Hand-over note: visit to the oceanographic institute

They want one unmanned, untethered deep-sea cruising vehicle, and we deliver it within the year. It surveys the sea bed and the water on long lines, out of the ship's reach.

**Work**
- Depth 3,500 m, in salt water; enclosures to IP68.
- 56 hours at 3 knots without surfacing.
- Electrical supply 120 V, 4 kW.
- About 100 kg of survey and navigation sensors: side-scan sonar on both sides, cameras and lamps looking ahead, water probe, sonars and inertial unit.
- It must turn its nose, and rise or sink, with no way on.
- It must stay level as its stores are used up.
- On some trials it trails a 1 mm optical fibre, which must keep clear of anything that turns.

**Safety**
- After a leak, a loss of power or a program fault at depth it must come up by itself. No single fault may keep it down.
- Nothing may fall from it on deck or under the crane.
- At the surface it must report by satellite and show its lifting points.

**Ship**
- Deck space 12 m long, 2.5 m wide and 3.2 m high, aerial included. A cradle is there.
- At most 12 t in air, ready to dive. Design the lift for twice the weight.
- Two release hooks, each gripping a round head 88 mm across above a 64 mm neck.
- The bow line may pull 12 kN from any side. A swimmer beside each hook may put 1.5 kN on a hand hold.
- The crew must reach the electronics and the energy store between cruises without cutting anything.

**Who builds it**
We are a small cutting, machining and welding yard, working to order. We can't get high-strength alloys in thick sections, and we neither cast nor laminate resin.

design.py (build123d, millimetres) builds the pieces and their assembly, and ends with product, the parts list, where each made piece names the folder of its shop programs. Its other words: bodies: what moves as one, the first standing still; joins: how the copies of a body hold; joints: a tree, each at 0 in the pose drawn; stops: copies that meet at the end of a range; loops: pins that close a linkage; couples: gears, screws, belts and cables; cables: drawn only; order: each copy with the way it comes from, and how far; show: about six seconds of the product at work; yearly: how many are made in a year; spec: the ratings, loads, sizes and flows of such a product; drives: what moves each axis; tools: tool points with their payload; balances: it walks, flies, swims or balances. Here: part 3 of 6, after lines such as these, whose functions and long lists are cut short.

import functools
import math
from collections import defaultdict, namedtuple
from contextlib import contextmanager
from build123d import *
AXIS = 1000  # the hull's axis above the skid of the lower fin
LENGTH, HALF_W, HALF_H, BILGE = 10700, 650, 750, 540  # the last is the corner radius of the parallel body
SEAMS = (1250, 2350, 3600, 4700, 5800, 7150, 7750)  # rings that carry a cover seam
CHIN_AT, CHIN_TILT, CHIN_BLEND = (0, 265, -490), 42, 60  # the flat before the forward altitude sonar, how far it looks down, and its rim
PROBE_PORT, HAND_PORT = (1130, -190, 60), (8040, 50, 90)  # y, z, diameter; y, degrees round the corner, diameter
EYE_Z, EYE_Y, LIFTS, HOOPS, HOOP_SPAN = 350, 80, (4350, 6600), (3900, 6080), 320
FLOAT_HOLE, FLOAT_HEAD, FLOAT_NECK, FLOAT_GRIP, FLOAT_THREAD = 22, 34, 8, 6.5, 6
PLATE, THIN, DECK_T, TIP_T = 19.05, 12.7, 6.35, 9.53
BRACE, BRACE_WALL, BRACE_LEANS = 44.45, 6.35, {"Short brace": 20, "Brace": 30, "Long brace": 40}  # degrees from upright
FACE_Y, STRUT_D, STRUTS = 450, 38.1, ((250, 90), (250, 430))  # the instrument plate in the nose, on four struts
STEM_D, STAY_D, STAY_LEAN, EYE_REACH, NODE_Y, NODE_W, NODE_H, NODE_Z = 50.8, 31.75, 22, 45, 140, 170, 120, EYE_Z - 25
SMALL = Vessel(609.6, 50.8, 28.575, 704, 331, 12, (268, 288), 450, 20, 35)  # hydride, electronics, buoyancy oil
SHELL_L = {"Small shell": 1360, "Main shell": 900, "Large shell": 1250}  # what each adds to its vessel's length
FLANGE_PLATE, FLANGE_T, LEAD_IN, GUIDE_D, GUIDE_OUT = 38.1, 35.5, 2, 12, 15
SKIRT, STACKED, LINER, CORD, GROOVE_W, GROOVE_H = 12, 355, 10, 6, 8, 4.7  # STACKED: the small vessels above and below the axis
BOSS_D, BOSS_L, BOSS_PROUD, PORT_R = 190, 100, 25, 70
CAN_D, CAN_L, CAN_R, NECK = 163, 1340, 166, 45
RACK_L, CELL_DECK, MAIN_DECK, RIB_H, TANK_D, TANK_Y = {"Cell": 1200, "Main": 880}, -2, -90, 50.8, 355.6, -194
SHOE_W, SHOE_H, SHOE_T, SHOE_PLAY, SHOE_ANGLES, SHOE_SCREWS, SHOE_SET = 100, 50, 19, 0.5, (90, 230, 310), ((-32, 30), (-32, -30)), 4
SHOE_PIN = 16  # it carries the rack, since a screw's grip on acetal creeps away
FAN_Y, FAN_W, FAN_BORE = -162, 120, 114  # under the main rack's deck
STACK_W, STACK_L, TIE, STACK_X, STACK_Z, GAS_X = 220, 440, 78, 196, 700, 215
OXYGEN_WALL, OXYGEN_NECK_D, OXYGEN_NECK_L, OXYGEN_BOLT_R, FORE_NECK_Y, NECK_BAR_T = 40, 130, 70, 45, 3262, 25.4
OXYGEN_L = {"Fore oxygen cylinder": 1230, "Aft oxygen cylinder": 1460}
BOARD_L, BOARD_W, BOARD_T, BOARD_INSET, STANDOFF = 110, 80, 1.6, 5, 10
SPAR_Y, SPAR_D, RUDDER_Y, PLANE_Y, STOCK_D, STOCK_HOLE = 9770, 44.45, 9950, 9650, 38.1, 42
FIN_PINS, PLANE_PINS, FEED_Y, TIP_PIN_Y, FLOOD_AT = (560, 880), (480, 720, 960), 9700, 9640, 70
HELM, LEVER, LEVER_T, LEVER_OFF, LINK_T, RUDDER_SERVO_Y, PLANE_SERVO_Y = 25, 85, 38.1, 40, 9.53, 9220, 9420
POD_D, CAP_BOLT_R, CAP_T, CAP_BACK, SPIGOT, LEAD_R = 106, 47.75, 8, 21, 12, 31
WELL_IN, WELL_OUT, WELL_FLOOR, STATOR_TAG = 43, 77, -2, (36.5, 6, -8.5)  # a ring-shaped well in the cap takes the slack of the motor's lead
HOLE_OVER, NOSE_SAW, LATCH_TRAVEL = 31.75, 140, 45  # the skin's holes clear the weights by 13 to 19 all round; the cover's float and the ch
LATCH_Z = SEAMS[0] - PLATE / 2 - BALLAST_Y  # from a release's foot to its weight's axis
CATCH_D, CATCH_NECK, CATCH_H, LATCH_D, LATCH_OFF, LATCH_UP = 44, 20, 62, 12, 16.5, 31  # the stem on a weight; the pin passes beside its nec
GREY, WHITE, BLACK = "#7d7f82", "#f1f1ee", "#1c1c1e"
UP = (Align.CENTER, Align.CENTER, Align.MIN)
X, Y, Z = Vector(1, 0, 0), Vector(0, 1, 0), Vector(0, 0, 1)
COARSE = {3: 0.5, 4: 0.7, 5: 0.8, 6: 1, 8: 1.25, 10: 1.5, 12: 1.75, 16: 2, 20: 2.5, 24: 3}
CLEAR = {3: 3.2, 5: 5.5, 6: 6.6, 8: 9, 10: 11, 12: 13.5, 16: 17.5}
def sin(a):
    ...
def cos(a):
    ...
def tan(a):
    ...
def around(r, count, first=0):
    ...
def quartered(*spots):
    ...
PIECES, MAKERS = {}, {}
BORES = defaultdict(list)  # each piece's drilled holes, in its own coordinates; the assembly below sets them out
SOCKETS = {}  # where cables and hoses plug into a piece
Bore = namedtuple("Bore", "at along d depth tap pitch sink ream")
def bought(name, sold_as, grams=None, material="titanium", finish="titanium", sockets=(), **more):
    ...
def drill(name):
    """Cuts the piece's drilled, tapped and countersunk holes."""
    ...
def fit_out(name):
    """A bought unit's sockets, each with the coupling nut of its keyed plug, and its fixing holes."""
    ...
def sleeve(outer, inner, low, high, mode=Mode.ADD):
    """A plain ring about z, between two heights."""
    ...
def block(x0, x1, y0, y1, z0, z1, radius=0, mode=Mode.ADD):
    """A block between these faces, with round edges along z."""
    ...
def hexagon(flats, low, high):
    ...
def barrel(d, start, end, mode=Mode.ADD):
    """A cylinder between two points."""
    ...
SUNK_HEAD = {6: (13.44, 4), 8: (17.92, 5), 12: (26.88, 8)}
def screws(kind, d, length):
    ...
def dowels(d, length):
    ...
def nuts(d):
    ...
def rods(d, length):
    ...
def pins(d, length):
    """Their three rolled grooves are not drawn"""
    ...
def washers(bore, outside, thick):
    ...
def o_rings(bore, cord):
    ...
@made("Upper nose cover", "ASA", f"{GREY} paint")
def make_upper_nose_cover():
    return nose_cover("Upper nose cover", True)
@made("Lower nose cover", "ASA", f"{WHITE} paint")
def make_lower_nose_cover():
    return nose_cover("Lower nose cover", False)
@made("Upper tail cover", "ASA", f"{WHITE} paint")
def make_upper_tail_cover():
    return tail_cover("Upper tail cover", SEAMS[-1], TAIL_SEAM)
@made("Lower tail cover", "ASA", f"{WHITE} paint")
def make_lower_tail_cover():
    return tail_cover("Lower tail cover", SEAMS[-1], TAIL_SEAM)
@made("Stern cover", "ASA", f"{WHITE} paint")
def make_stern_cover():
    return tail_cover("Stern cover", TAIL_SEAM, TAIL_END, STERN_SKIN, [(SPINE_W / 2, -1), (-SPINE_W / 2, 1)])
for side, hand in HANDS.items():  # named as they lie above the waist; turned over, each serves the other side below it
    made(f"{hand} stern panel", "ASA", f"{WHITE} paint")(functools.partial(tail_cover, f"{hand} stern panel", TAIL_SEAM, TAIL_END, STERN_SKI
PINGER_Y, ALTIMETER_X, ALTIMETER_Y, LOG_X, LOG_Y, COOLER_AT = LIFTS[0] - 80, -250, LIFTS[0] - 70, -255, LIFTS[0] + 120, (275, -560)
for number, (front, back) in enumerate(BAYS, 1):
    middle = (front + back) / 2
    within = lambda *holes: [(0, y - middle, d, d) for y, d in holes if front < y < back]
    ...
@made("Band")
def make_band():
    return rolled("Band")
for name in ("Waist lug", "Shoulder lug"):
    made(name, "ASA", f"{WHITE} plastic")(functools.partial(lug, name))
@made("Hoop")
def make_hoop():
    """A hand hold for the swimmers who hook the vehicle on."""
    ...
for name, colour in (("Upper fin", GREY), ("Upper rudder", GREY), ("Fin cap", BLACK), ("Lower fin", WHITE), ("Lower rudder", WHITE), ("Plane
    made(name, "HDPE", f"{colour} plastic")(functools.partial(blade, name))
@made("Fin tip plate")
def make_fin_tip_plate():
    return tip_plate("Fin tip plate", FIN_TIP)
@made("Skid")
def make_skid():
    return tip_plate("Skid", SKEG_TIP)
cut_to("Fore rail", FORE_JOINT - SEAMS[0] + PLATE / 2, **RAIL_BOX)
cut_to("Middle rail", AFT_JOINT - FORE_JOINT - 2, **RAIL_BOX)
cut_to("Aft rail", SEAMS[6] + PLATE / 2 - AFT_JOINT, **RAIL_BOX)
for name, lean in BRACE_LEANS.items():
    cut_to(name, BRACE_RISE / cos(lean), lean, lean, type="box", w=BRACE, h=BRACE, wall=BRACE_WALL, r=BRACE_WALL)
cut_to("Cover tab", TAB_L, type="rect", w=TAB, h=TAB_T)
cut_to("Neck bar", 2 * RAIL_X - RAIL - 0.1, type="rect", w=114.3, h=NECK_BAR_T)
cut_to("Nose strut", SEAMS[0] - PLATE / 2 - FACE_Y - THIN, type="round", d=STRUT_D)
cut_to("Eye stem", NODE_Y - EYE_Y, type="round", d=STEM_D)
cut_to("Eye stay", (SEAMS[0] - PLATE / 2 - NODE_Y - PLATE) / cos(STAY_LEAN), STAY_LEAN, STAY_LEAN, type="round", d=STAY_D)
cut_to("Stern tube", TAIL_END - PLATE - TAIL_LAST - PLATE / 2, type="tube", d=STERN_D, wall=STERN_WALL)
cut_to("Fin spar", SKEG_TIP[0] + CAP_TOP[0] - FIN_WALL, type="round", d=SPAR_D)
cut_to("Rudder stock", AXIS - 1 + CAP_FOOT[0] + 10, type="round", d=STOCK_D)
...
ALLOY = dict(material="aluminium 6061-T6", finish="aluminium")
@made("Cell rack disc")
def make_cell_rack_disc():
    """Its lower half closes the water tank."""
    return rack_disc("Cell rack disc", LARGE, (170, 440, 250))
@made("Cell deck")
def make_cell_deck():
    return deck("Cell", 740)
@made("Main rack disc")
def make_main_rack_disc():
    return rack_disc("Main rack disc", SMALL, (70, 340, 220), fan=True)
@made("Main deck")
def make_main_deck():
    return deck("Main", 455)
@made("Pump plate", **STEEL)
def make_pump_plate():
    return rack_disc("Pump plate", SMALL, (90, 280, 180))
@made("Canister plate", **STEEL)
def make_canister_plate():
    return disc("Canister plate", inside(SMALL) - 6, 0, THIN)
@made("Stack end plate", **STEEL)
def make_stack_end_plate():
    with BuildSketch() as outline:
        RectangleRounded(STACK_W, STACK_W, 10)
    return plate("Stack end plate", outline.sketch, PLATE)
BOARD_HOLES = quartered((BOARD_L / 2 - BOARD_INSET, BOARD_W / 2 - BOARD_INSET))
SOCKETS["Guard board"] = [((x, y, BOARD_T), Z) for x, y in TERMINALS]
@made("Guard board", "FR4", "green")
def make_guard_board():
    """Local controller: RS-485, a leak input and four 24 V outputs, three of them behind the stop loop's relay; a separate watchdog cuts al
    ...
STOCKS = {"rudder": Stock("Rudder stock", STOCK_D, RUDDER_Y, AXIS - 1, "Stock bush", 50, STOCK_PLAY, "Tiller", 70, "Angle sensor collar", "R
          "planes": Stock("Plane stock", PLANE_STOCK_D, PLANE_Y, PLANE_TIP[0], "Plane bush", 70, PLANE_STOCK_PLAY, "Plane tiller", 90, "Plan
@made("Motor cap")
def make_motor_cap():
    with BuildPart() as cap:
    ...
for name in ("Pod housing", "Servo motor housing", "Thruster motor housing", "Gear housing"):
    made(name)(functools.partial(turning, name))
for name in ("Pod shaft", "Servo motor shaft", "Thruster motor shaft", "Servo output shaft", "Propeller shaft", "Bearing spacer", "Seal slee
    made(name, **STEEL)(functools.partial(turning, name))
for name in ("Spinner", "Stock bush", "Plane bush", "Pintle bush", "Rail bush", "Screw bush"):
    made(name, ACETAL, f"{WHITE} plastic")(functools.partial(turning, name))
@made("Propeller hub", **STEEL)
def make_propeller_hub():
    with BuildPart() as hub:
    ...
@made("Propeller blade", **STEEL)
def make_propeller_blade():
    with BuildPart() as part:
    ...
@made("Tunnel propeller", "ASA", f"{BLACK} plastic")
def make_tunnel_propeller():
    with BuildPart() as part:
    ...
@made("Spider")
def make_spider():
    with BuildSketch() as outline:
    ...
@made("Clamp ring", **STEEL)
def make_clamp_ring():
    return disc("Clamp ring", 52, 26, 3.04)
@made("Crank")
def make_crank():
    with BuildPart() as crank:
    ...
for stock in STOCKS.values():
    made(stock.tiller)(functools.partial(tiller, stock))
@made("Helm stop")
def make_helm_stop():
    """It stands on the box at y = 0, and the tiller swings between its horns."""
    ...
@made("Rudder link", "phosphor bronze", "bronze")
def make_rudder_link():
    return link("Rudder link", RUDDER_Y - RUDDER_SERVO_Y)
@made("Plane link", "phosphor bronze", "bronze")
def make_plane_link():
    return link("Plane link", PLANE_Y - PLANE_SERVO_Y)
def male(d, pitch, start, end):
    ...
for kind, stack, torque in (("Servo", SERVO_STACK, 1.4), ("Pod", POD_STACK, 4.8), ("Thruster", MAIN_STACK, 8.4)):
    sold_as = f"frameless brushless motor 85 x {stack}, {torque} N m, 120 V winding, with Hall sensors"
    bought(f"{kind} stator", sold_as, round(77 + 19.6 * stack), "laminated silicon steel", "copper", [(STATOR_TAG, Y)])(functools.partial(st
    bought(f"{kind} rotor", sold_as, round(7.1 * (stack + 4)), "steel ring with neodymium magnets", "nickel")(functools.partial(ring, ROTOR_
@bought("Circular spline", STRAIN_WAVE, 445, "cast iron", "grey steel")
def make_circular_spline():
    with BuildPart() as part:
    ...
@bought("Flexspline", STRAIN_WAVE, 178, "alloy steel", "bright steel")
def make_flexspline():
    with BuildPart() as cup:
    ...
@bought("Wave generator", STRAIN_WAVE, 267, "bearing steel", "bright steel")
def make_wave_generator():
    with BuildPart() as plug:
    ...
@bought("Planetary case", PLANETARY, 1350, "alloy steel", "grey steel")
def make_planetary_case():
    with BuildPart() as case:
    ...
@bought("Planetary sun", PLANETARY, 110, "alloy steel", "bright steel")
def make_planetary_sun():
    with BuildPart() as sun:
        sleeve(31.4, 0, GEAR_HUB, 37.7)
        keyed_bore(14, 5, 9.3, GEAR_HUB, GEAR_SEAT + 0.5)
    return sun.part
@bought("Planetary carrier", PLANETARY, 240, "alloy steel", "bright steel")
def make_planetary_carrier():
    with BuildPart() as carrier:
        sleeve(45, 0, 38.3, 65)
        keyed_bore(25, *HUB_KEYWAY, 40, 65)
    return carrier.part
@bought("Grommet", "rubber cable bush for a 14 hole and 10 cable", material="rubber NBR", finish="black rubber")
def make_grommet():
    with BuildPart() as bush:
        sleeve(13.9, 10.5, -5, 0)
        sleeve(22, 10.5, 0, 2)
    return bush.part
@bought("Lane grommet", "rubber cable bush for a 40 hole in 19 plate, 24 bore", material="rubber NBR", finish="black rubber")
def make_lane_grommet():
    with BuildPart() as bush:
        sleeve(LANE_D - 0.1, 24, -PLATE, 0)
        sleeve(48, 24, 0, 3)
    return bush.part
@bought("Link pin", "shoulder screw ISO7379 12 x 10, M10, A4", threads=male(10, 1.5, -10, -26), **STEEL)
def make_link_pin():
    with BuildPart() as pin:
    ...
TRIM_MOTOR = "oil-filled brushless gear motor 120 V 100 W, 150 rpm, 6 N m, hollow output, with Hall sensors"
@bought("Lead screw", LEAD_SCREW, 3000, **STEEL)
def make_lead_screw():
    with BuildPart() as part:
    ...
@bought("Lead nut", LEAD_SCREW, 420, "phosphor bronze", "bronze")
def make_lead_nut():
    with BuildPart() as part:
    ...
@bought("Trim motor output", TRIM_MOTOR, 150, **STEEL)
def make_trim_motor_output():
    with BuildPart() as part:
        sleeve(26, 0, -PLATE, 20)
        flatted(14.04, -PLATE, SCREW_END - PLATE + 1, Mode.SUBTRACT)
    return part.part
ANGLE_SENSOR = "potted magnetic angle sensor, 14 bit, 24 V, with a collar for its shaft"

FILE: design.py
# The actuator works the pin through a holding magnet. Without current the magnet lets go and a spring draws the pin; out of the water a pressure piston locks that spring.
RELEASE = "oil-filled fail-safe pin release, 45 stroke, 1500 N: screw actuator 24 V 60 W with its driver and RS-485, holding magnet 2 W, return spring, armed below 5 m of water; in less, a pressure switch cuts the actuator off from the vehicle and lets in a hand-held supply for magnet and actuator"


def sensor_collar(stock):
    with BuildPart() as collar:
        sleeve(stock.hub, stock.d + 0.05, 0, 18)
        drill(stock.collar)
    return collar.part


for stock, grams in zip(STOCKS.values(), (230, 310)):
    bought(stock.collar, ANGLE_SENSOR, grams)(functools.partial(sensor_collar, stock))


@bought("Release pin", RELEASE, 80, **STEEL)
def make_release_pin():
    with BuildPart() as pin:
        barrel(LATCH_D, (-24, 0, LATCH_Z - LATCH_OFF), (60, 0, LATCH_Z - LATCH_OFF))
        chamfer(pin.edges().filter_by(GeomType.CIRCLE), 1)
    return pin.part


# ================================================================ bought units: each stands on z = 0 on a foot with screws
Foot = namedtuple("Foot", "spots thick screw")
FEET = {}


def unit(name, sold_as, grams, foot, sockets, material="titanium", finish="titanium"):
    FEET[name] = Foot(*foot)
    return bought(name, sold_as, grams, material, finish, sockets)


def base(name):
    spots, thick, d = FEET[name]
    xs, ys = zip(*spots)
    block(min(xs) - 1.5 * d, max(xs) + 1.5 * d, min(ys) - 1.5 * d, max(ys) + 1.5 * d, 0, thick, d)


def pair(x, y):
    return [(x, y), (-x, -y)]


def row(count, pitch, z, x=0):
    """Upright sockets in a line along y."""
    return [((x, (k - (count - 1) / 2) * pitch, z), Z) for k in range(count)]


def cased(name, width, length, height, ribs=0):
    """A box on its foot, with cooling ribs down both sides."""
    with BuildPart() as case:
        base(name)
        block(-width / 2, width / 2, -length / 2, length / 2, 0, height, 6)
        for k in range(ribs):
            z = height - 12 - 10 * k
            block(-width / 2 - 4, width / 2 + 4, 10 - length / 2, length / 2 - 10, z, z + 3)
        fit_out(name)
    return case.part


def canned(name, *stages):
    """A round body on its foot: (diameter, up to z) from the foot up."""
    with BuildPart() as case:
        base(name)
        low = 0
        for d, high in stages:
            sleeve(d, 0, low, high)
            low = high
        fit_out(name)
    return case.part


def hung(name, reach, d, low, high):
    """A round body along y, on an arm from its foot."""
    with BuildPart() as case:
        base(name)
        block(-15, 15, -15, 15, 0, reach)
        barrel(d, (0, low, reach), (0, high, reach))
        fit_out(name)
    return case.part


# ---- fuel cell plant
@bought("Cell pack", "polymer electrolyte cell pack, 85 cells with bipolar, collector and insulating plates, 60 V 2 kW, with thermistor and cell voltage taps", 27000, "graphite", "black plastic",
        [*(((x, 112, STACK_L / 2 + (k - 1.5) * 110), Y) for x in (-30, 30) for k in range(4)), ((0, 112, 20), Y)])
def make_cell_pack():
    with BuildPart() as pack:
        block(-92, 92, -92, 92, 0, STACK_L, 4)
        fit_out("Cell pack")
    return pack.part


@unit("Humidifier", "membrane gas humidifier, water heated", 6000, (quartered((65, 100)), 6, 6), row(5, 55, 140), **STEEL)
def make_humidifier():
    with BuildPart() as case:
        base("Humidifier")
        block(-30, 30, -100, 100, 0, 30)
        barrel(104, (0, -140, 68), (0, 140, 68))
        fit_out("Humidifier")
    return case.part


@unit("Heat exchanger", "brazed plate heat exchanger 4 kW", 7000, (quartered((56, 100)), 6, 6), row(4, 70, 140), **STEEL)
def make_heat_exchanger():
    return cased("Heat exchanger", 76, 260, 120, 8)


@unit("Thermostat", "four-port thermostatic bypass valve for cooling water, shut to the cooler below 60 C and fully open at 70 C", 1300, (pair(42, 0), 6, 6), row(4, 28, 80), **STEEL)
def make_thermostat():
    return cased("Thermostat", 60, 116, 60)


@unit("Gas blower", "sealed recirculation blower 24 V 40 W", 3000, (pair(55, 55), 6, 6), [((0, 0, 130), Z), ((0, 52, 70), Z), ((0, -52, 70), Z)], **STEEL)
def make_gas_blower():
    return canned("Gas blower", (126, 50), (70, 110))


@unit("Water pump", "magnet-coupled water pump 24 V 20 W", 1500, (pair(0, 55), 6, 6), row(3, 24, 120), **STEEL)
def make_water_pump():
    return canned("Water pump", (60, 60), (76, 100))


@unit("Expansion vessel", "diaphragm expansion vessel 0.5 l, precharged to 0.05 MPa, with filling valve, air vent, relief valve of 0.25 MPa and hose tee", 700, (pair(0, 55), 6, 6), row(1, 0, 130), **STEEL)
def make_expansion_vessel():
    return canned("Expansion vessel", (80, 110))


@unit("Separator", "water separator with float drain", 1400, (pair(52, 0), 6, 6), row(3, 26, 140), **STEEL)
def make_separator():
    return canned("Separator", (50, 30), (80, 120))


@unit("Regulator", "oxygen-clean gas regulator 0.2 MPa out, with return port and pressure transducers", 1200, (pair(48, 0), 6, 6), [*row(3, 24, 100), ((25, 0, 100), Z)], **STEEL)
def make_regulator():
    return canned("Regulator", (44, 40), (76, 80))


@unit("Burner", "catalytic hydrogen burner with fan 24 V 3 W", 1800, (pair(58, 0), 6, 6), row(2, 60, 120), **STEEL)
def make_burner():
    return hung("Burner", 58, 90, -80, 80)


@unit("Gas monitor", "hydrogen, oxygen and pressure monitor 24 V 3 W, with four sensor inputs, RS-485 and two normally closed alarm contacts", 600, (pair(0, 60), 6, 6), row(4, 24, 70), **ALLOY)
def make_gas_monitor():
    return cased("Gas monitor", 56, 100, 50)


def oxygen_cylinder(name):
    """Its neck stands on z = 0."""
    with BuildPart() as cylinder:
        with BuildSketch(Plane.XZ):
            with Locations((0, OXYGEN_NECK_L + OXYGEN_L[name] / 2)):
                SlotOverall(OXYGEN_L[name], SMALL.d, rotation=90)
                SlotOverall(OXYGEN_L[name] - 2 * OXYGEN_WALL, SMALL.d - 2 * OXYGEN_WALL, rotation=90, mode=Mode.SUBTRACT)
            Rectangle(OXYGEN_NECK_D, OXYGEN_NECK_L + OXYGEN_WALL / 2, align=(Align.CENTER, Align.MIN))
            split(bisect_by=Plane.YZ)
        revolve(axis=Axis.Z)
        fit_out(name)
    return cylinder.part


for name, litres, grams in (("Fore oxygen cylinder", 214, 157_000), ("Aft oxygen cylinder", 265, 186_000)):
    bought(name, f"carbon-wrapped seamless subsea cylinder {litres} l, oxygen-clean, 14.7 MPa working, rated to 3500 m when empty; in its stainless neck a dry solenoid valve "
                 "24 V 8 W, normally closed, a filling check valve and a burst disc", grams, "carbon fibre in epoxy on a seamless liner", f"{BLACK} plastic",
           [((side * 22, -82, OXYGEN_NECK_L / 2), -Y) for side in (1, -1)])(functools.partial(oxygen_cylinder, name))


@unit("Oxygen manifold", "oxygen-clean manifold, 40 MPa, three ports and a capped filling valve", 1500, (pair(0, 70), 8, 6), row(3, 40, 60), **STEEL)
def make_oxygen_manifold():
    with BuildPart() as manifold:
        add(cased("Oxygen manifold", 40, 120, 40))
        barrel(24, (0, 0, 22), (55, 0, 22))
    return manifold.part


# ---- hydride store and buoyancy pump
@bought("Hydride canister", "AB5 metal hydride canister, 1.7 kg of hydrogen, with heating lance", 125000, sockets=[((0, side * NECK, -THIN - 20), -Z) for side in (1, -1)], **STEEL)
def make_hydride_canister():
    with BuildPart() as can:
        sleeve(CAN_D, 0, 0, CAN_L)
        chamfer(can.edges().filter_by(GeomType.CIRCLE), 12)
        for side in (1, -1):
            barrel(14, (0, side * NECK, 0), (0, side * NECK, -THIN))
        fit_out("Hydride canister")
    return can.part


@unit("Manifold", "distribution manifold, 8 ports and a return", 1600, (pair(0, 85), 6, 6), [*row(4, 36, 50, -13), *row(4, 36, 50, 13), ((0, 0, 50), Z)], **STEEL)
def make_manifold():
    return cased("Manifold", 52, 140, 30)


@unit("Oil pump", "piston pump unit 120 V 900 W, 45 MPa, 1 l/min, with return valve, relief valve set to 40 MPa and level sensor", 16000, (quartered((110, 40)), 6, 6), [((x, 25, 130), Z) for x in (52, -52, 0)], **STEEL)
def make_oil_pump():
    with BuildPart() as pump:
        base("Oil pump")
        block(-95, 95, 0, 48, 0, 110, 6)
        barrel(90, (-95, -20, 55), (95, -20, 55))
        fit_out("Oil pump")
    return pump.part


@unit("Bladder", "nitrile oil bladder 60 l in a cage", 18000, (quartered((165, 165)), 8, 10), [((0, -160, 480), Z)], "rubber NBR", "black rubber")
def make_bladder():
    with BuildPart() as bag:
        sleeve(424, 0, 20, 460)
        fillet(bag.edges().filter_by(GeomType.CIRCLE), 25)
        for z in (80, 240, 400):
            sleeve(436, 0, z - 12, z + 12)
        base("Bladder")
        sleeve(330, 310, 0, 22)
        sleeve(140, 0, 0, 8, Mode.SUBTRACT)
        fit_out("Bladder")
    return bag.part


# ---- electrics
@unit("Battery", "oil-filled lithium-ion battery 120 V 30 Ah, with protection board, contactor, fuse, thermistors and charging socket", 75000, (quartered((225, 170)), 8, 10), [((-150, 60, 280), Z), ((0, -150, 280), Z)], "plastic", "dark grey plastic")
def make_battery():
    return cased("Battery", 400, 400, 260, 6)


@unit("Switch box", "DC contactor 120 V 100 A with fuses, 24 V coil and insulation monitor on RS-485", 3500, (pair(78, 0), 6, 6), [*row(4, 38, 110, -30), *row(4, 38, 110, 30)], **ALLOY)
def make_switch_box():
    return cased("Switch box", 130, 160, 90)


@unit("Motor driver", "oil-filled pressure-tolerant four-axis brushless driver 120 V, 25 A an axis, with CAN bus, switch inputs and two 24 V 100 W outputs", 7000, (pair(0, 175), 8, 6), row(8, 36, 110))
def make_motor_driver():
    return cased("Motor driver", 92, 320, 90, 6)


@unit("Charge converter", "fuel cell converter 4 kW, 110 to 180 V in, constant current and 134 V limit out, with CAN bus, and a finned air tunnel of 0.1 K/W with its own fans", 7000, (quartered((98, 90)), 6, 6), row(3, 70, 120), **ALLOY)
def make_charge_converter():
    with BuildPart() as case:
        add(cased("Charge converter", 164, 230, 100))
        with Locations((0, 0, 10)), GridLocations(10, 0, 15, 1):
            Box(7, 230, 45, align=UP, mode=Mode.SUBTRACT)
    return case.part


@unit("Fan", "axial fan 120 x 38, 24 V 12 W, 250 m3/h, with speed signal", 350, (quartered((52.5, 52.5)), 6, 5), [((84, 0, 22), X)], "plastic", "black plastic")
def make_fan():
    with BuildPart() as fan:
        block(-FAN_W / 2, FAN_W / 2, -FAN_W / 2, FAN_W / 2, 0, 6, 6)
        sleeve(FAN_W - 1, 0, 0, 38)
        block(50, FAN_W / 2 + 1, -11, 11, 0, 33)
        sleeve(FAN_BORE, 46, 0, 38, Mode.SUBTRACT)
        with Locations((0, 0, 19)), PolarLocations(40, 7):
            Box(36, 2, 30, rotation=(50, 0, 0))  # blades and struts
        fit_out("Fan")
    return fan.part


@unit("Fuse box", "24 V distribution unit with fourteen electronic fuses of 4 A, each current-limited and switched by CAN bus", 700, (pair(0, 92), 6, 6), [*row(8, 20, 80, -11), *row(8, 20, 80, 11)], **ALLOY)
def make_fuse_box():
    return cased("Fuse box", 44, 164, 60)


@unit("Converter", "isolated converter 120 V to 24 V, 1 kW", 4500, (quartered((88, 80)), 6, 6), row(4, 50, 100), **ALLOY)
def make_converter():
    return cased("Converter", 144, 210, 80, 5)


@unit("Emergency battery", "emergency battery 24 V 10 Ah, with charger, blocking diode, remote isolator, protection board, fuse and thermistor", 3300, (pair(78, 0), 6, 6), row(3, 55, 100), "plastic", "dark grey plastic")
def make_emergency_battery():
    return cased("Emergency battery", 130, 180, 80)


@unit("Processor", "computer 24 V 40 W in a finned case", 5000, (quartered((98, 80)), 6, 6), [*row(4, 50, 120, -30), *row(4, 50, 120, 30)], **ALLOY)
def make_processor():
    return cased("Processor", 164, 210, 100, 7)


@unit("Inertial unit", "ring laser inertial navigation unit with inclinometer, 24 V 30 W", 18000, (quartered((135, 80)), 10, 6), row(1, 0, 170), **ALLOY)
def make_inertial_unit():
    return cased("Inertial unit", 240, 200, 150)


@unit("Leak probe", "two-pin leak probe", 40, (pair(18, 0), 6, 6), row(1, 0, 40), "plastic", "black plastic")
def make_leak_probe():
    return canned("Leak probe", (20, 20))


@unit("Junction box", "oil-filled junction box with data multiplexer and compensating diaphragm, 10 sockets", 4500, (pair(0, 175), 8, 6), row(10, 31, 90))
def make_junction_box():
    return cased("Junction box", 60, 320, 70)


@unit("Compensator", "spring-loaded oil compensator 1 l, 0.05 MPa", 2200, (pair(65, 0), 8, 8), row(1, 0, 170))
def make_compensator():
    return canned("Compensator", (90, 120), (100, 150))


@unit("Fibre spool", "optical fibre spool 12 l, 10 km of 1 mm fibre, paid out from inside through its foot", 14000, (pair(120, 0), 8, 8),
      [((0, y, -PLATE - 20), -Z) for y in (0, 45)], "plastic", "dark grey plastic")
def make_fibre_spool():
    with BuildPart() as spool:
        base("Fibre spool")
        sleeve(210, 0, 0, 360)
        for (x, y, _), _ in SOCKETS["Fibre spool"]:
            barrel(14, (x, y, 0), (x, y, -PLATE))
        fit_out("Fibre spool")
    return spool.part


@bought("Fairlead", "ceramic trumpet eyelet 36 x 22, 12 mm exit radius, for 10 mm tube", 25, "alumina", f"{WHITE} plastic", [((0, 0, 22), Z)])
def make_fairlead():
    with BuildPart() as eyelet:
        sleeve(35.9, 6, 0, TIP_T)
        sleeve(20, 6, TIP_T, 22)
        fillet(eyelet.edges().group_by(Axis.Z)[0].sort_by(SortBy.RADIUS)[0], 12)
    return eyelet.part


COOLER_L = 230


@unit("Sea cooler", "titanium tube cooler, 42 tubes, 0.34 m2, 6 kW in still water at 30 K", 5200, (pair(92, 0), 8, 8), [((side * 25, 45, -PLATE - 20), -Z) for side in (1, -1)])
def make_sea_cooler():
    with BuildPart() as cooler:
        base("Sea cooler")
        for z in (0, COOLER_L):
            block(-75, 75, -65, 65, z, z + 15, 8)
        with GridLocations(21, 21, 7, 6):
            Cylinder(6, COOLER_L, align=UP)
        for (x, y, _), _ in SOCKETS["Sea cooler"]:
            barrel(14, (x, y, 0), (x, y, -PLATE))
        fit_out("Sea cooler")
    return cooler.part


@unit("Trim motor", TRIM_MOTOR, 3400, (around(45, 4, 45), 8, 6), row(1, 0, 190))
def make_trim_motor():
    with BuildPart() as motor:
        sleeve(104, 26.2, 0, 8)
        sleeve(72, 0, 0, 170)
        sleeve(26.2, 0, 0, 20.1, Mode.SUBTRACT)
        fit_out("Trim motor")
    return motor.part


@unit("Release", RELEASE, 5600, (quartered((52, 38)), 10, 8), [((125, 0, LATCH_Z - LATCH_OFF + 48), Z)])
def make_release():
    z = LATCH_Z - LATCH_OFF
    with BuildPart() as case:
        base("Release")
        block(-35, 35, -30, 30, 0, LATCH_Z + 35, 6)
        barrel(56, (35, 0, z), (150, 0, z))
        barrel(44, (150, 0, z), (185, 0, z))  # the pressure piston
        barrel(CATCH_D + 2, (0, -30, LATCH_Z), (0, 30, LATCH_Z), Mode.SUBTRACT)
        chamfer([edge for edge in case.edges().filter_by(GeomType.CIRCLE) if abs(edge.radius - CATCH_D / 2 - 1) < 0.01], 3)
        barrel(LATCH_D + 0.1, (-26, 0, z), (60 + LATCH_TRAVEL, 0, z), Mode.SUBTRACT)
        fit_out("Release")
    return case.part

@unit("Angle sensor", ANGLE_SENSOR, 180, ([(22, 12), (22, -12)], 6, 6), [((0, 32, 36), Y)], "plastic", "black plastic")
def make_angle_sensor():
    with BuildPart() as sensor:
        block(-12, 31, -21, 21, 0, 6, 6)
        block(-12, 12, -12, 12, 0, LEVER_OFF + 18, 3)
        block(-39, 0, -12, 12, LEVER_OFF, LEVER_OFF + 18)
        fit_out("Angle sensor")
    return sensor.part


STOP_REACH = HAND_PORT[0] - SEAMS[6] - PLATE / 2


def stalk(name):
    """Its head lies under a hand port."""
    with BuildPart() as part:
        base(name)
        sleeve(34, 0, 0, STOP_REACH + 30)
        barrel(50, (0, 0, STOP_REACH), (22, 0, STOP_REACH))
        fit_out(name)
    return part.part


for name, sold_as, colour in (("Stop switch", "potted magnetic emergency stop switch, normally closed, on a stalk", "#c0281e"),
                              ("Deck socket", "wet-mate socket for shore power and charging, 120 V 25 A, on a stalk, with contacts for the releases' hand-held supply and the shorting plug that switches the vehicle on", BLACK)):
    unit(name, sold_as, 900, (pair(0, 30), 6, 6), row(1, 0, STOP_REACH + 50), "plastic", f"{colour} plastic")(functools.partial(stalk, name))


# ---- sensors. Those on the instrument plate plug in through it
BEHIND = [((0, 0, -THIN - 20), -Z)]


def looker(name, *stages, window=0):
    """A sensor on a round flange: (diameter, up to z) from the flange forward."""
    with BuildPart() as case:
        sleeve(2 * math.hypot(*FEET[name].spots[0]) + 18, 0, 0, 8)
        low = -THIN
        for d, high in ((14, 0), *stages):
            sleeve(d, 0, low, high)
            low = high
        if window:
            sleeve(window, 0, low - 4, low, Mode.SUBTRACT)
        fit_out(name)
    return case.part


@unit("Video camera", "deep-sea colour video camera 24 V 15 W", 11000, (around(82, 3, 90), 8, 6), BEHIND, finish="black paint")
def make_video_camera():
    return looker("Video camera", (130, 340), (146, FACE_Y - 85), window=116)


@unit("Still camera", "deep-sea still camera 24 V 10 W", 8000, (around(68, 3, 90), 8, 6), BEHIND, finish="black paint")
def make_still_camera():
    return looker("Still camera", (104, 355), (118, FACE_Y - 75), window=90)


@unit("Lamp", "deep-sea lamp 24 V 100 W, on a stalk", 2200, (around(48, 3, 90), 8, 6), BEHIND)
def make_lamp():
    return looker("Lamp", (40, 240), (80, FACE_Y - 92), window=66)


@unit("Homing sonar", "homing sonar receiver 24 V 10 W", 9000, (around(88, 3, 90), 8, 6), BEHIND, finish="black rubber")
def make_homing_sonar():
    return looker("Homing sonar", (140, 120), (156, 170))


@unit("Forward sonar", "forward-looking altitude sonar 24 V 15 W", 5000, (around(72, 3, 90), 8, 6), BEHIND, finish="black rubber")
def make_forward_sonar():
    with BuildPart() as sonar:
        add(looker("Forward sonar", (70, 130)))
        knee, down = Vector(0, 0, 110), Vector(0, -sin(CHIN_TILT), cos(CHIN_TILT))
        barrel(110, knee, knee + down * 110)
    return sonar.part


PROBE_X, PROBE_REACH = -520, SEAMS[0] - PLATE / 2 - PROBE_PORT[0]


@unit("Water probe", "salinity, temperature, oxygen and depth probe 24 V 2 W", 3500, (pair(0, 45), 8, 6), row(1, 0, PROBE_REACH + 60), finish="black plastic")
def make_water_probe():
    with BuildPart() as probe:
        base("Water probe")
        sleeve(64, 0, 0, PROBE_REACH + 40)
        barrel(44, (0, 0, PROBE_REACH), (-PROBE_X - HALF_W + 22, 0, PROBE_REACH))
        fit_out("Water probe")
    return probe.part


LOG_REACH, PINGER_REACH, ALTIMETER_REACH = LOG_Y - LIFTS[0] - PLATE / 2, LIFTS[0] - PLATE / 2 - PINGER_Y, LIFTS[0] - PLATE / 2 - ALTIMETER_Y


@unit("Doppler log", "Doppler velocity sonar 300 kHz, 24 V 20 W", 12000, (pair(97, 0), 8, 8), [((0, 110, LOG_REACH), Y)], finish="black rubber")
def make_doppler_log():
    return hung("Doppler log", LOG_REACH, 170, -100, 90)


@unit("Transponder", "acoustic transponder and modem, with its own battery", 5000, (pair(50, 0), 8, 8), [((0, 190, PINGER_REACH), Y)], finish="black rubber")
def make_transponder():
    return hung("Transponder", PINGER_REACH, 80, -140, 170)


@unit("Beacon", "acoustic locator beacon 37.5 kHz, water-activated, with its own battery", 600, (pair(32, 0), 8, 6), [], finish="black rubber")
def make_beacon():
    return hung("Beacon", PINGER_REACH, 44, -110, 20)


@unit("Altimeter", "altitude sonar 200 kHz, 24 V 5 W", 2500, (pair(50, 0), 8, 8), [((0, 100, ALTIMETER_REACH), Y)], finish="black rubber")
def make_altimeter():
    return hung("Altimeter", ALTIMETER_REACH, 76, -95, 80)


SCAN_Z, SCAN_L, SCAN_T = -250, 800, 28
SCAN_SCREW = VEE + SCAN_Z * tan(BRACE_LEANS["Brace"])


@unit("Side-scan array", "side-scan sonar array 120 kHz", 6000, (pair(0, SCAN_SCREW), SCAN_T, 6), [((0, -SCAN_L / 2 - 20, SCAN_T / 2), -Y)], "polyurethane", "black rubber")
def make_side_scan_array():
    with BuildPart() as array:
        block(-35, 35, -SCAN_L / 2, SCAN_L / 2, 0, SCAN_T, 10)
        fit_out("Side-scan array")
    return array.part


@unit("Aerial", "potted satellite and radio aerial with whip", 700, ([(0, 0)], 12, 12), [((0, FEED_Y - SPAR_Y, -20), -Z)], "plastic", "black plastic")
def make_aerial():
    with BuildPart() as aerial:
        block(-20, 20, FEED_Y - SPAR_Y - 20, 120, 0, 12, 19)
        barrel(26, (0, 100, 0), (0, 100, 50))
        barrel(12, (0, 100, 0), (0, 100, 250))
        fit_out("Aerial")
    return aerial.part


# ---- screwed-in fittings: the shoulder seats on z = 0
def stud(name, thread, length, tail, flats, bore=0):
    """length: of its thread; tail: diameter and reach of the part that passes the wall."""
    with BuildPart() as part:
        sleeve(tail[0], 0, -tail[1], 0)
        sleeve(thread, 0, -length, 0)
        hexagon(flats, 0, 9)
        sleeve(flats - 1, 0, 9, SOCKETS[name][0][0][2])
        if bore:
            sleeve(bore, 0, -tail[1], 100, Mode.SUBTRACT)
    return part.part


PORT_TAIL = (12, BOSS_L + 15)
PORT = dict(sockets=[((0, 0, 35), Z), ((0, 0, -PORT_TAIL[1]), -Z)], threads=male(16, 1.5, 0, -16))


@bought("Bulkhead connector", "keyed bulkhead connector M16 x 1.5, 40 MPa, 16 contacts of 5 A, with its seal", 130, **PORT)
def make_bulkhead_connector():
    return stud("Bulkhead connector", 16, 16, PORT_TAIL, 22)


@bought("Power connector", "keyed bulkhead connector M24 x 1.5, 40 MPa, 2 contacts of 60 A and 8 of 5 A, with its seal", 280, sockets=PORT["sockets"], threads=male(24, 1.5, 0, -18))
def make_power_connector():
    return stud("Power connector", 24, 18, (20, PORT_TAIL[1]), 30)


@bought("Relief valve", "housing relief and purge valve M16 x 1.5, vents at 0.05 MPa, tight against 40 MPa outside", 90, **PORT)
def make_relief_valve():
    return stud("Relief valve", 16, 16, PORT_TAIL, 22)


@bought("Tube fitting", "bulkhead tube fitting M16 x 1.5 for 10 mm tube, 40 MPa, with its seal", 120, **PORT, **STEEL)
def make_tube_fitting():
    return stud("Tube fitting", 16, 16, PORT_TAIL, 22, 7)


@bought("Fill valve", "filling and relief valve M16 x 1.5, 40 MPa, capped", 160, **PORT, **STEEL)
def make_fill_valve():
    return stud("Fill valve", 16, 16, PORT_TAIL, 22)


@bought("Gas valve", "dry solenoid shut-off valve for hydrogen M16 x 1.5, potted coil 24 V 8 W, 40 MPa inside or outside, normally closed", 650, threads=PORT["threads"],
        sockets=[((0, 0, 70), Z), PORT["sockets"][1], ((30, 0, 70), Z)], **STEEL)
def make_gas_valve():
    with BuildPart() as valve:
        add(stud("Gas valve", 16, 16, PORT_TAIL, 22))
        barrel(32, (0, 0, 34), (44, 0, 34))
        barrel(14, (30, 0, 34), (30, 0, 70))
    return valve.part


TANK_FITTINGS = {  # what it is, and the diameter and reach of what stands in the tank
    "Tank inlet": ("check valve", (12, 26)), "Tank vent": ("float vent that passes gas and shuts against water", (14, 30)), "Tank outlet": ("dip tube", (10, TANK_D + 4))}
for name, (sold_as, tail) in TANK_FITTINGS.items():
    bought(name, f"{sold_as}, M16 x 1.5, with its seal and a compression coupling for 10 mm hose", 60 + round(tail[1] / 3), sockets=PORT["sockets"][:1], threads=PORT["threads"], **STEEL)(
        functools.partial(stud, name, 16, 16, tail, 22, 7))


MOTOR_TAIL = CAP_BACK + WELL_FLOOR + 1


@bought("Motor connector", "keyed connector M12 x 1 for oil-filled cable, 3 contacts of 25 A and 5 for signals, with its seal", 40, sockets=[((0, 0, 25), Z), ((0, 0, -MOTOR_TAIL), -Z)], threads=male(12, 1, 0, -12))
def make_motor_connector():
    return stud("Motor connector", 12, 12, (8, MOTOR_TAIL), 14)


@bought("Limit switch", "pressure-proof inductive switch M12 x 1, 24 V, 4 mm range", 70, sockets=[((0, 0, 22), Z)], threads=male(12, 1, 0, -12), **STEEL)
def make_limit_switch():
    return stud("Limit switch", 12, 12, (10, BUFFER_L + PLATE - 2), 17)


@bought("Standoff", "hexagon spacer M3 x 10 with a 6 mm stud, nickel-plated brass", material="brass", finish="nickel", threads=male(3, 0.5, 0, -6))
def make_standoff():
    with BuildPart() as post:
        sleeve(3, 0, -6, 0)
        hexagon(5.5, 0, STANDOFF)
        drill("Standoff")
    return post.part


@bought("Cover screw", "wide-head shoulder screw M6, shoulder 8 x 6.5, head 34, A4", 19, threads=male(6, 1, 0, -FLOAT_THREAD), **STEEL)
def make_cover_screw():
    """Its shoulder seats on z = 0."""
    with BuildPart() as part:
        with BuildSketch(Plane.XZ):
            Polygon((0, -FLOAT_THREAD), (3, -FLOAT_THREAD), (3, 0), (FLOAT_NECK / 2, 0), (FLOAT_NECK / 2, FLOAT_GRIP), (FLOAT_HEAD / 2, FLOAT_GRIP),
                    (FLOAT_HEAD / 2, FLOAT_GRIP + 1), (7, FLOAT_GRIP + 3), (0, FLOAT_GRIP + 3), align=None)
        revolve(axis=Axis.Z)
        with BuildSketch(Plane.XY.offset(FLOAT_GRIP + 3)):
            RegularPolygon(2, 6, major_radius=False)
        extrude(amount=-3, mode=Mode.SUBTRACT)
    return part.part


SWIVEL, SWIVEL_NECK = "swivel eye bolt M20, 2000 kg in any direction, duplex stainless", 20


@bought("Towing eye", SWIVEL, 420, **STEEL)
def make_towing_eye():
    """It turns on its screw into the line's pull."""
    with BuildPart() as eye:
        sleeve(45, 0, 0.1, SWIVEL_NECK - 0.1)
        with Locations(Location((0, 0, EYE_REACH), (90, 0, 0))):
            Torus(31, 9)
        sleeve(26.2, 0, 0, SWIVEL_NECK, Mode.SUBTRACT)
        sleeve(32.6, 0, SWIVEL_NECK - 0.1, EYE_REACH, Mode.SUBTRACT)
    return eye.part


@bought("Eye screw", SWIVEL, 190, threads=male(20, 2.5, 0, -30), **STEEL)
def make_eye_screw():
    with BuildPart() as part:
        sleeve(20, 0, -30, 0)
        sleeve(26, 0, 0, SWIVEL_NECK)
        sleeve(32, 0, SWIVEL_NECK, SWIVEL_NECK + 6)
        with BuildSketch(Plane.XY.offset(SWIVEL_NECK + 6)):
            RegularPolygon(6, 6, major_radius=False)
        extrude(amount=-10, mode=Mode.SUBTRACT)
    return part.part


# ================================================================ putting it together: each copy's place, holes, joins and step
Copy = namedtuple("Copy", "label name at body")
HULL = Pos(0, 0, AXIS)
PLACES, BODIES = defaultdict(list), defaultdict(list)
JOINS, JOINTS, COUPLES, LOOPS, DRIVES, STOPS, ORDER, OPEN = [], [], [], [], [], [], [], []
SIDES = (1, -1)  # port, starboard
QUARTERS = quartered((1, 1))


def frame(origin, z_dir=Z, x_dir=None):
    return Location(Plane(origin=origin, x_dir=x_dir, z_dir=z_dir))


def spot(at, x=0, y=0, z=0):
    return (at * Pos(x, y, z)).position


def way(at, along=Z):
    return spot(at, *along) - at.position


def lying(front, length, sx=1, sz=1):
    """A ring or profile between two stations, turned into one quarter of the hull."""
    return frame((0, front + length * (sx == sz), 0), -Y * sx * sz, X * sx)


def numbers(vector, digits=4):
    return [round(value, digits) + 0 for value in vector]


def world(point):
    return numbers(Vector(point) + Z * AXIS)


def put(name, at, body="hull"):
    PLACES[name].append(HULL * at)
    copy = Copy(f"{name}-{len(PLACES[name])}", name, at, body)
    BODIES[body].append(copy.label)
    return copy


def step(what, comes=None, travel=0, **more):
    """what: copies, or the name of a group."""
    entry = {"put": [f"@{what}"] if isinstance(what, str) else [copy.label for copy in what], **more}
    if comes is not None:
        entry.update({"from": numbers(comes, 6), "travel": travel})
    (OPEN[-1] if OPEN else ORDER).append(entry)


def fit(name, at, comes=None, travel=0, body="hull", **more):
    copy = put(name, at, body)
    step([copy], comes, travel, **more)
    return copy


@contextmanager
def group(name):
    OPEN.append([])
    yield name
    ORDER.append({"group": name, "steps": OPEN.pop()})


def join(how, copy, *others):
    JOINS.extend([copy.label, other.label, how] for other in others)


def weld(copy, *others):
    """TIG; titanium is shielded with argon on both sides. Beads that foam or another piece lies on are dressed flush."""
    join("weld", copy, *others)
    return copy


def bore(copy, at, along, d, depth, tap=0, pitch=0, sink=0, ream=False, through=False):
    """Notes a hole in the copy's piece. Through holes are drilled from the piece's underside, whichever way round a copy sits."""
    at, along = spot(copy.at.inverse(), *at), way(copy.at.inverse(), along)
    pitch = pitch or (COARSE[d] if tap else 0)
    if through:
        if not sink and numbers(along)[::-1] < [0, 0, 0]:
            at, along = at + along * depth, -along
        tap, depth = tap and depth + 2 * pitch, depth + 3.5 * pitch + 1
    elif tap:
        depth = max(depth, tap + 2 * pitch)
    hole = Bore(tuple(numbers(at, 3)), tuple(numbers(along, 6)), d, round(depth, 2), round(tap, 2), pitch, sink, ream)
    same = [old for old in BORES[copy.name] if old.d == d and math.dist(old.at + old.along, hole.at + hole.along) < 0.05]
    if all(old.depth < hole.depth for old in same):  # where two copies ask for one hole, the deeper stands
        BORES[copy.name] = [old for old in BORES[copy.name] if old not in same] + [hole]


def fasten(kind, d, length, seats, along, layers, into, thick=0, travel=0, aside=None):
    """Screws from these seats through the layers (copy, thickness) into a tapped hole, which goes right through if thick is given."""
    copies = []
    for seat in map(Vector, seats):
        grip = 0
        for copy, depth in layers:
            if copy:
                bore(copy, seat + along * grip, along, CLEAR[d], depth, sink=SUNK_HEAD[d][0] if kind == "Sunk" and not grip else 0, through=True)
            grip += depth
        bore(into, seat + along * grip, along, d, thick, tap=math.ceil(length - grip + 2 * COARSE[d]), through=bool(thick))
        copies.append(put(screws(kind, d, length), frame(seat, -along), into.body))
    if aside:  # they are brought in from the side
        step(copies, path=[numbers(-along * (length + 2)), numbers(aside)])
    else:
        step(copies, -along, travel or length + 2)
    return copies


def mount(name, at, host, thick=0, travel=40, comes=None, place=None, reach=0):
    """A bought unit, screwed to its host by its foot."""
    copy = fit(name, at, comes or way(at), travel) if place is None else place
    spots, foot, d = FEET[name]
    length = min(size for size in (12, 16, 20, 25, 30, 35, 40) if size >= foot + min(1.25 * d, (thick or 20) - 0.4))
    fasten("Cap", d, length, [spot(at, x, y, foot) for x, y in spots], -way(at), [(copy, foot)], host, thick, reach)
    return copy

def screw_in(name, at, host, thick, travel):
    """A fitting with a thread of its own, in a hole right through its host."""
    thread = PIECES[name]["threads"][0]
    bore(host, at.position, -way(at), thread["d"], thick + 2, tap=3 * thread["pitch"] - thread["to"][2], pitch=thread["pitch"])
    return fit(name, at, way(at), travel)


def pin(d, length, centre, along, *held):
    """A grooved pin through pieces (copy, width there), reamed in line and tight in the last one."""
    for copy, width in held:
        bore(copy, centre - along * width / 2, along, d, width + 2, ream=True, through=True)
    copy = fit(pins(d, length), frame(centre - along * length / 2, along), along, length + 20, held[-1][0].body)
    join("press", copy, held[-1][0])


def hinge(name, at, axis, on="hull", limits=None, **more):
    JOINTS.append({"name": name, "type": "hinge", "on": on, "moves": name, "at": world(at), "axis": numbers(axis), **({"range": limits} if limits else {}), **more})


def drive(joint, fixed, moving, rated, peak, speed):
    DRIVES.append({"joint": joint, "by": [fixed.label, moving.label], "rated": rated, "peak": peak, "speed": speed})


# ---- cables, hoses and pipes: diameter and finish
TRUNK, POWER, SIGNAL, LEAD = (14, "black rubber"), (10, "black rubber"), (6, "black rubber"), (4, "#c0281e plastic")
PIPE, HOSE, DRAIN = (10, "stainless steel"), (8, "#2b5fa8 plastic"), (10, "#2b5fa8 plastic")
CABLES = []


def plug(copy, k=0, run=70):
    """A socket's mouth, and the point so far ahead of it."""
    at, out = SOCKETS[copy.name][k]
    return spot(copy.at, *at), spot(copy.at, *(Vector(at) + out * run))


def lay(kind, start, *rest):
    """From one plug round these corners to the other, on bends of four diameters."""
    d, finish = kind
    points = [*start, *map(Vector, rest[:-1]), *rest[-1][::-1]]
    points = [p for k, p in enumerate(points) if k == 0 or (p - points[k - 1]).length > 0.5]
    legs = [b - a for a, b in zip(points, points[1:])]
    need = [0, *(4 * d * tan(a.get_angle(b) / 2) for a, b in zip(legs, legs[1:])), 0]
    share = [min(1, (leg.length - 1) / max(a + b, 0.01)) for leg, a, b in zip(legs, need, need[1:])]
    through = [(points[0], legs[0])]
    for k in range(1, len(legs)):
        a, b, run = legs[k - 1].normalized(), legs[k].normalized(), need[k] * min(share[k - 1 : k + 1])
        if run > 0.2:
            middle = points[k] + (b - a).normalized() * run * tan(a.get_angle(b) / 4)
            through += [(points[k] - a * run, a), *[(middle, a + b)] * (a.get_angle(b) > 50), (points[k] + b * run, b)]
    through.append((points[-1], legs[-1]))
    CABLES.append({"d": d, "finish": finish, "through": [["hull", world(p), numbers(v.normalized())] for p, v in through]})


def overhead(kind, level, start, end):
    """Between two sockets that face the same way: out to a common level, across, and back in. level: a point of that plane."""
    def reach(copy, k):
        mouth, ahead = plug(copy, k, 1)
        return plug(copy, k, (Vector(level) - mouth).dot(ahead - mouth))
    lay(kind, reach(*start), reach(*end))


def guard_board(at, host, thick):
    posts = []
    for x, y in BOARD_HOLES:
        bore(host, spot(at, x, y), -way(at), 3, thick, tap=thick, through=True)
        posts.append(put("Standoff", at * Pos(x, y)))
    step(posts, way(at), 10)
    board = fit("Guard board", at * Pos(0, 0, STANDOFF), way(at), 20)
    for post in posts:
        fasten("Cap", 3, 6, [spot(post.at, z=STANDOFF + BOARD_T)], -way(at), [(None, BOARD_T)], post)
    return board


# ---- pressure vessels
FLIP = Rot(0, 180, 0)
RACK_SCREWS = (30, 150, 210, 330)


def bolt_spots(size, mounting):
    return [p for k, p in enumerate(around(size.bolt_r, 12, 15)) if (k % 3 == 1) == mounting]


def guide_spots(size):
    return [(size.bolt_r * cos(turn), size.bolt_r * sin(turn)) for turn in (30, 240)]


def vessel_body(kind, at, shell):
    """The machined butts are electron-beam welded right through, dressed flush, stress-relieved and X-rayed; then a portable grinder, clamped in the bore, trues the sealing face."""
    size, axis = VESSELS[kind], way(at)
    flange = last = fit(f"{kind} flange", at * Pos(0, 0, FLANGE_T) * FLIP)
    reach = FLANGE_T
    if shell:
        last = weld(fit(shell, at * Pos(0, 0, reach), axis, 20), flange)
        reach += SHELL_L[shell]
    weld(fit(f"{kind} head" if shell else "Sphere head", at * Pos(0, 0, reach + SKIRT) * FLIP, axis, 20), last)
    for x, y in guide_spots(size):
        bore(flange, spot(at, x, y), axis, GUIDE_D, FLANGE_T, ream=True, through=True)
        join("press", fit(dowels(GUIDE_D, 40), at * Pos(x, y, -GUIDE_OUT), -axis, 30), flange)
    return flange, reach


def vessel_lid(name, kind, at, lid, fittings, first):
    """The head on its flange, with a ring of fittings in its boss, the first so many degrees round."""
    r, axis = head_r(VESSELS[kind]), way(at)
    centre = at * Pos(0, 0, -FLANGE_T - SKIRT)
    dome = weld(fit(f"{kind} lid head", centre, -axis, 20), lid)
    bore(dome, spot(centre, z=-r), axis, BOSS_D, BOSS_L)
    face = centre * Pos(0, 0, -r - BOSS_PROUD) * FLIP
    boss = weld(fit(f"{name.capitalize()} boss", face * Pos(0, 0, -BOSS_L), -axis, BOSS_L + 10), dome)
    return {role: screw_in(fitting, face * Rot(0, 0, first + k * 360 / len(fittings)) * Pos(PORT_R, 0), boss, BOSS_L, PORT_TAIL[1] + 5) for k, (role, fitting) in enumerate(fittings.items())}


Closure = namedtuple("Closure", "at lid flange")


def vessel(name, kind, shell, at, disc, thick, fittings, first=0):
    """Closes the lid, which carries the rack built before, on its two O-rings."""
    size, axis = VESSELS[kind], way(at)
    with group(f"{name} lid"):
        lid = fit(f"{kind} lid flange", at * Pos(0, 0, -FLANGE_T))
        ports = vessel_lid(name, kind, at, lid, fittings, first)
        for r in size.grooves:
            fit(o_rings(2 * r - CORD, CORD), at * Pos(0, 0, -GROOVE_H / 2), axis, 10)
        step(f"{name} rack", axis, 200)
        r = (size.lip_d + inside(size)) / 4 - 1
        for turn in RACK_SCREWS:
            out = way(at, (cos(turn), sin(turn), 0))
            fasten("Cap", 10, 25 if thick < 10 else 30, [spot(at, z=thick) + out * r], -axis, [(disc, thick)], lid, aside=out * 120)
    with group(f"{name} vessel"):
        flange, reach = vessel_body(kind, at, shell)
        step(f"{name} lid", -axis, reach + 60)
        fasten("Cap", size.bolt, 60, [spot(at, x, y, -FLANGE_T) for x, y in bolt_spots(size, False)], axis, [(lid, FLANGE_T)], flange, FLANGE_T)
    for x, y in guide_spots(size):
        bore(lid, spot(lid.at, x, y), axis, GUIDE_D + 0.1, FLANGE_T, through=True)
    for copy in (lid, flange):  # four screws hold each while it is milled, as a loose ring; the lands under their heads are drilled away
        for x, y in around(size.bolt_r, 4):
            bore(copy, spot(copy.at, x, y), way(copy.at), CLEAR[5], FLANGE_T, through=True)
            bore(copy, spot(copy.at, x, y, FLANGE_T), -way(copy.at), 16, 1)
    return Closure(at, lid, flange), ports


def ship_vessel(name, size, closure, ring_copy, travel):
    at = closure.at
    step(f"{name} vessel", -way(at), travel)
    fasten("Cap", size.bolt, 90, [spot(at, x, y, -FLANGE_T) for x, y in bolt_spots(size, True)], way(at), [(closure.lid, FLANGE_T), (closure.flange, FLANGE_T)], ring_copy, PLATE)


def shoes(disc, thick, size):
    axis, pressed = way(disc.at), math.floor(thick)
    for turn in SHOE_ANGLES:
        shoe = fit("Rack shoe", disc.at * Rot(0, 0, turn) * Pos(inside(size) / 2 - SHOE_PLAY, 0, thick), axis, 20)
        for x, y in SHOE_SCREWS:
            bore(shoe, spot(shoe.at, x, y), axis, 6 + 2 * SHOE_SET, SHOE_T, through=True)
        seats = [put(washers(6.4, 25, 1.6), shoe.at * Pos(x, y, SHOE_T)) for x, y in SHOE_SCREWS]
        step(seats, axis, 10)
        fasten("Cap", 6, 30, [spot(washer.at, z=1.6) for washer in seats], -axis, [(None, 1.6 + SHOE_T)], disc, thick)
        for copy, z, depth in ((shoe, 0, SHOE_T), (disc, -thick, thick)):  # once it is set, it is reamed in line with the disc and pinned
            bore(copy, spot(shoe.at, SHOE_SCREWS[0][0], 0, z), axis, SHOE_PIN, depth, ream=True, through=True)
        join("press", fit(pins(SHOE_PIN, pressed + SHOE_T - 1), shoe.at * Pos(SHOE_SCREWS[0][0], 0, -pressed), axis, 40), disc)


def leak_probe(disc, thick, place, way_out):
    """In the bilge of the shell. Returns its plug and the corners of its lead, out through a limber hole at way_out."""
    at, probe = disc.at, mount("Leak probe", disc.at * place * Pos(0, 0, thick), disc, thick)
    bore(disc, spot(at, *way_out), way(at), 20, thick, through=True)
    return plug(probe, 0, 20), spot(at, *way_out, thick + 60), spot(at, *way_out, -50)


SMALL_BILGE, MAIN_LIMBER = (Pos(0, -238), (0, -208)), (-82, -195)


def rack(kind, at, level, rib_x, *discs):
    """A ribbed deck, welded to these discs; returns it, and a function that gives places on it."""
    up = way(at, Y)
    on_deck = lambda x, z: frame(spot(at, x, level, z), up, way(at, X))
    floor = weld(fit(f"{kind} deck", on_deck(0, DECK_T) * Pos(0, 0, -DECK_T), up, 400), *discs)
    for side in SIDES:
        weld(fit(f"{kind} deck rib", at * Pos(side * rib_x, level - DECK_T - RIB_H / 2, DECK_T), -up, 300), floor, *discs)
    return floor, on_deck


def from_lid(kind, at, start, height, unit_end, *corners):
    """From a plug inside the lid through the rack's window to an upright socket."""
    mouth = spot(at.inverse(), *plug(*unit_end)[0])
    lay(kind, start, *corners, spot(at, mouth.X * 0.55, height, -45), spot(at, mouth.X * 0.55, height, 15), plug(*unit_end, height - mouth.Y))


def cell_stack(at, floor):
    """A cell pack between two end plates, drawn together by four tie rods."""
    axis, span = way(at), STACK_L + 2 * PLATE
    with group(f"stack {len(PLACES['Cell pack']) + 1}") as name:
        front = fit("Stack end plate", at)
        pack = fit("Cell pack", at * Pos(0, 0, PLATE), axis, 20)
        back = fit("Stack end plate", at * Pos(0, 0, PLATE + STACK_L), axis, 20)
        ties = quartered((TIE, TIE))
        for x, y in ties:
            for layer, thick in ((front, PLATE), (pack, STACK_L), (back, PLATE)):
                bore(layer, spot(layer.at, x, y), axis, CLEAR[10], thick, through=True)
        step([put(rods(10, 505), at * Pos(x, y, span / 2 + 252.5)) for x, y in ties], axis, 510)
        step([put(nuts(10), at * Pos(x, y, 0) * FLIP) for x, y in ties], -axis, 20)
        step([put(nuts(10), at * Pos(x, y, span)) for x, y in ties], axis, 20)
    step(name, way(at, Y), 50)
    for end in (front, back):
        fasten("Cap", 8, 20, [spot(end.at, x, -STACK_W / 2 - DECK_T, PLATE / 2) for x in (-15, 15)], way(at, Y), [(floor, DECK_T)], end, travel=90)
    return pack
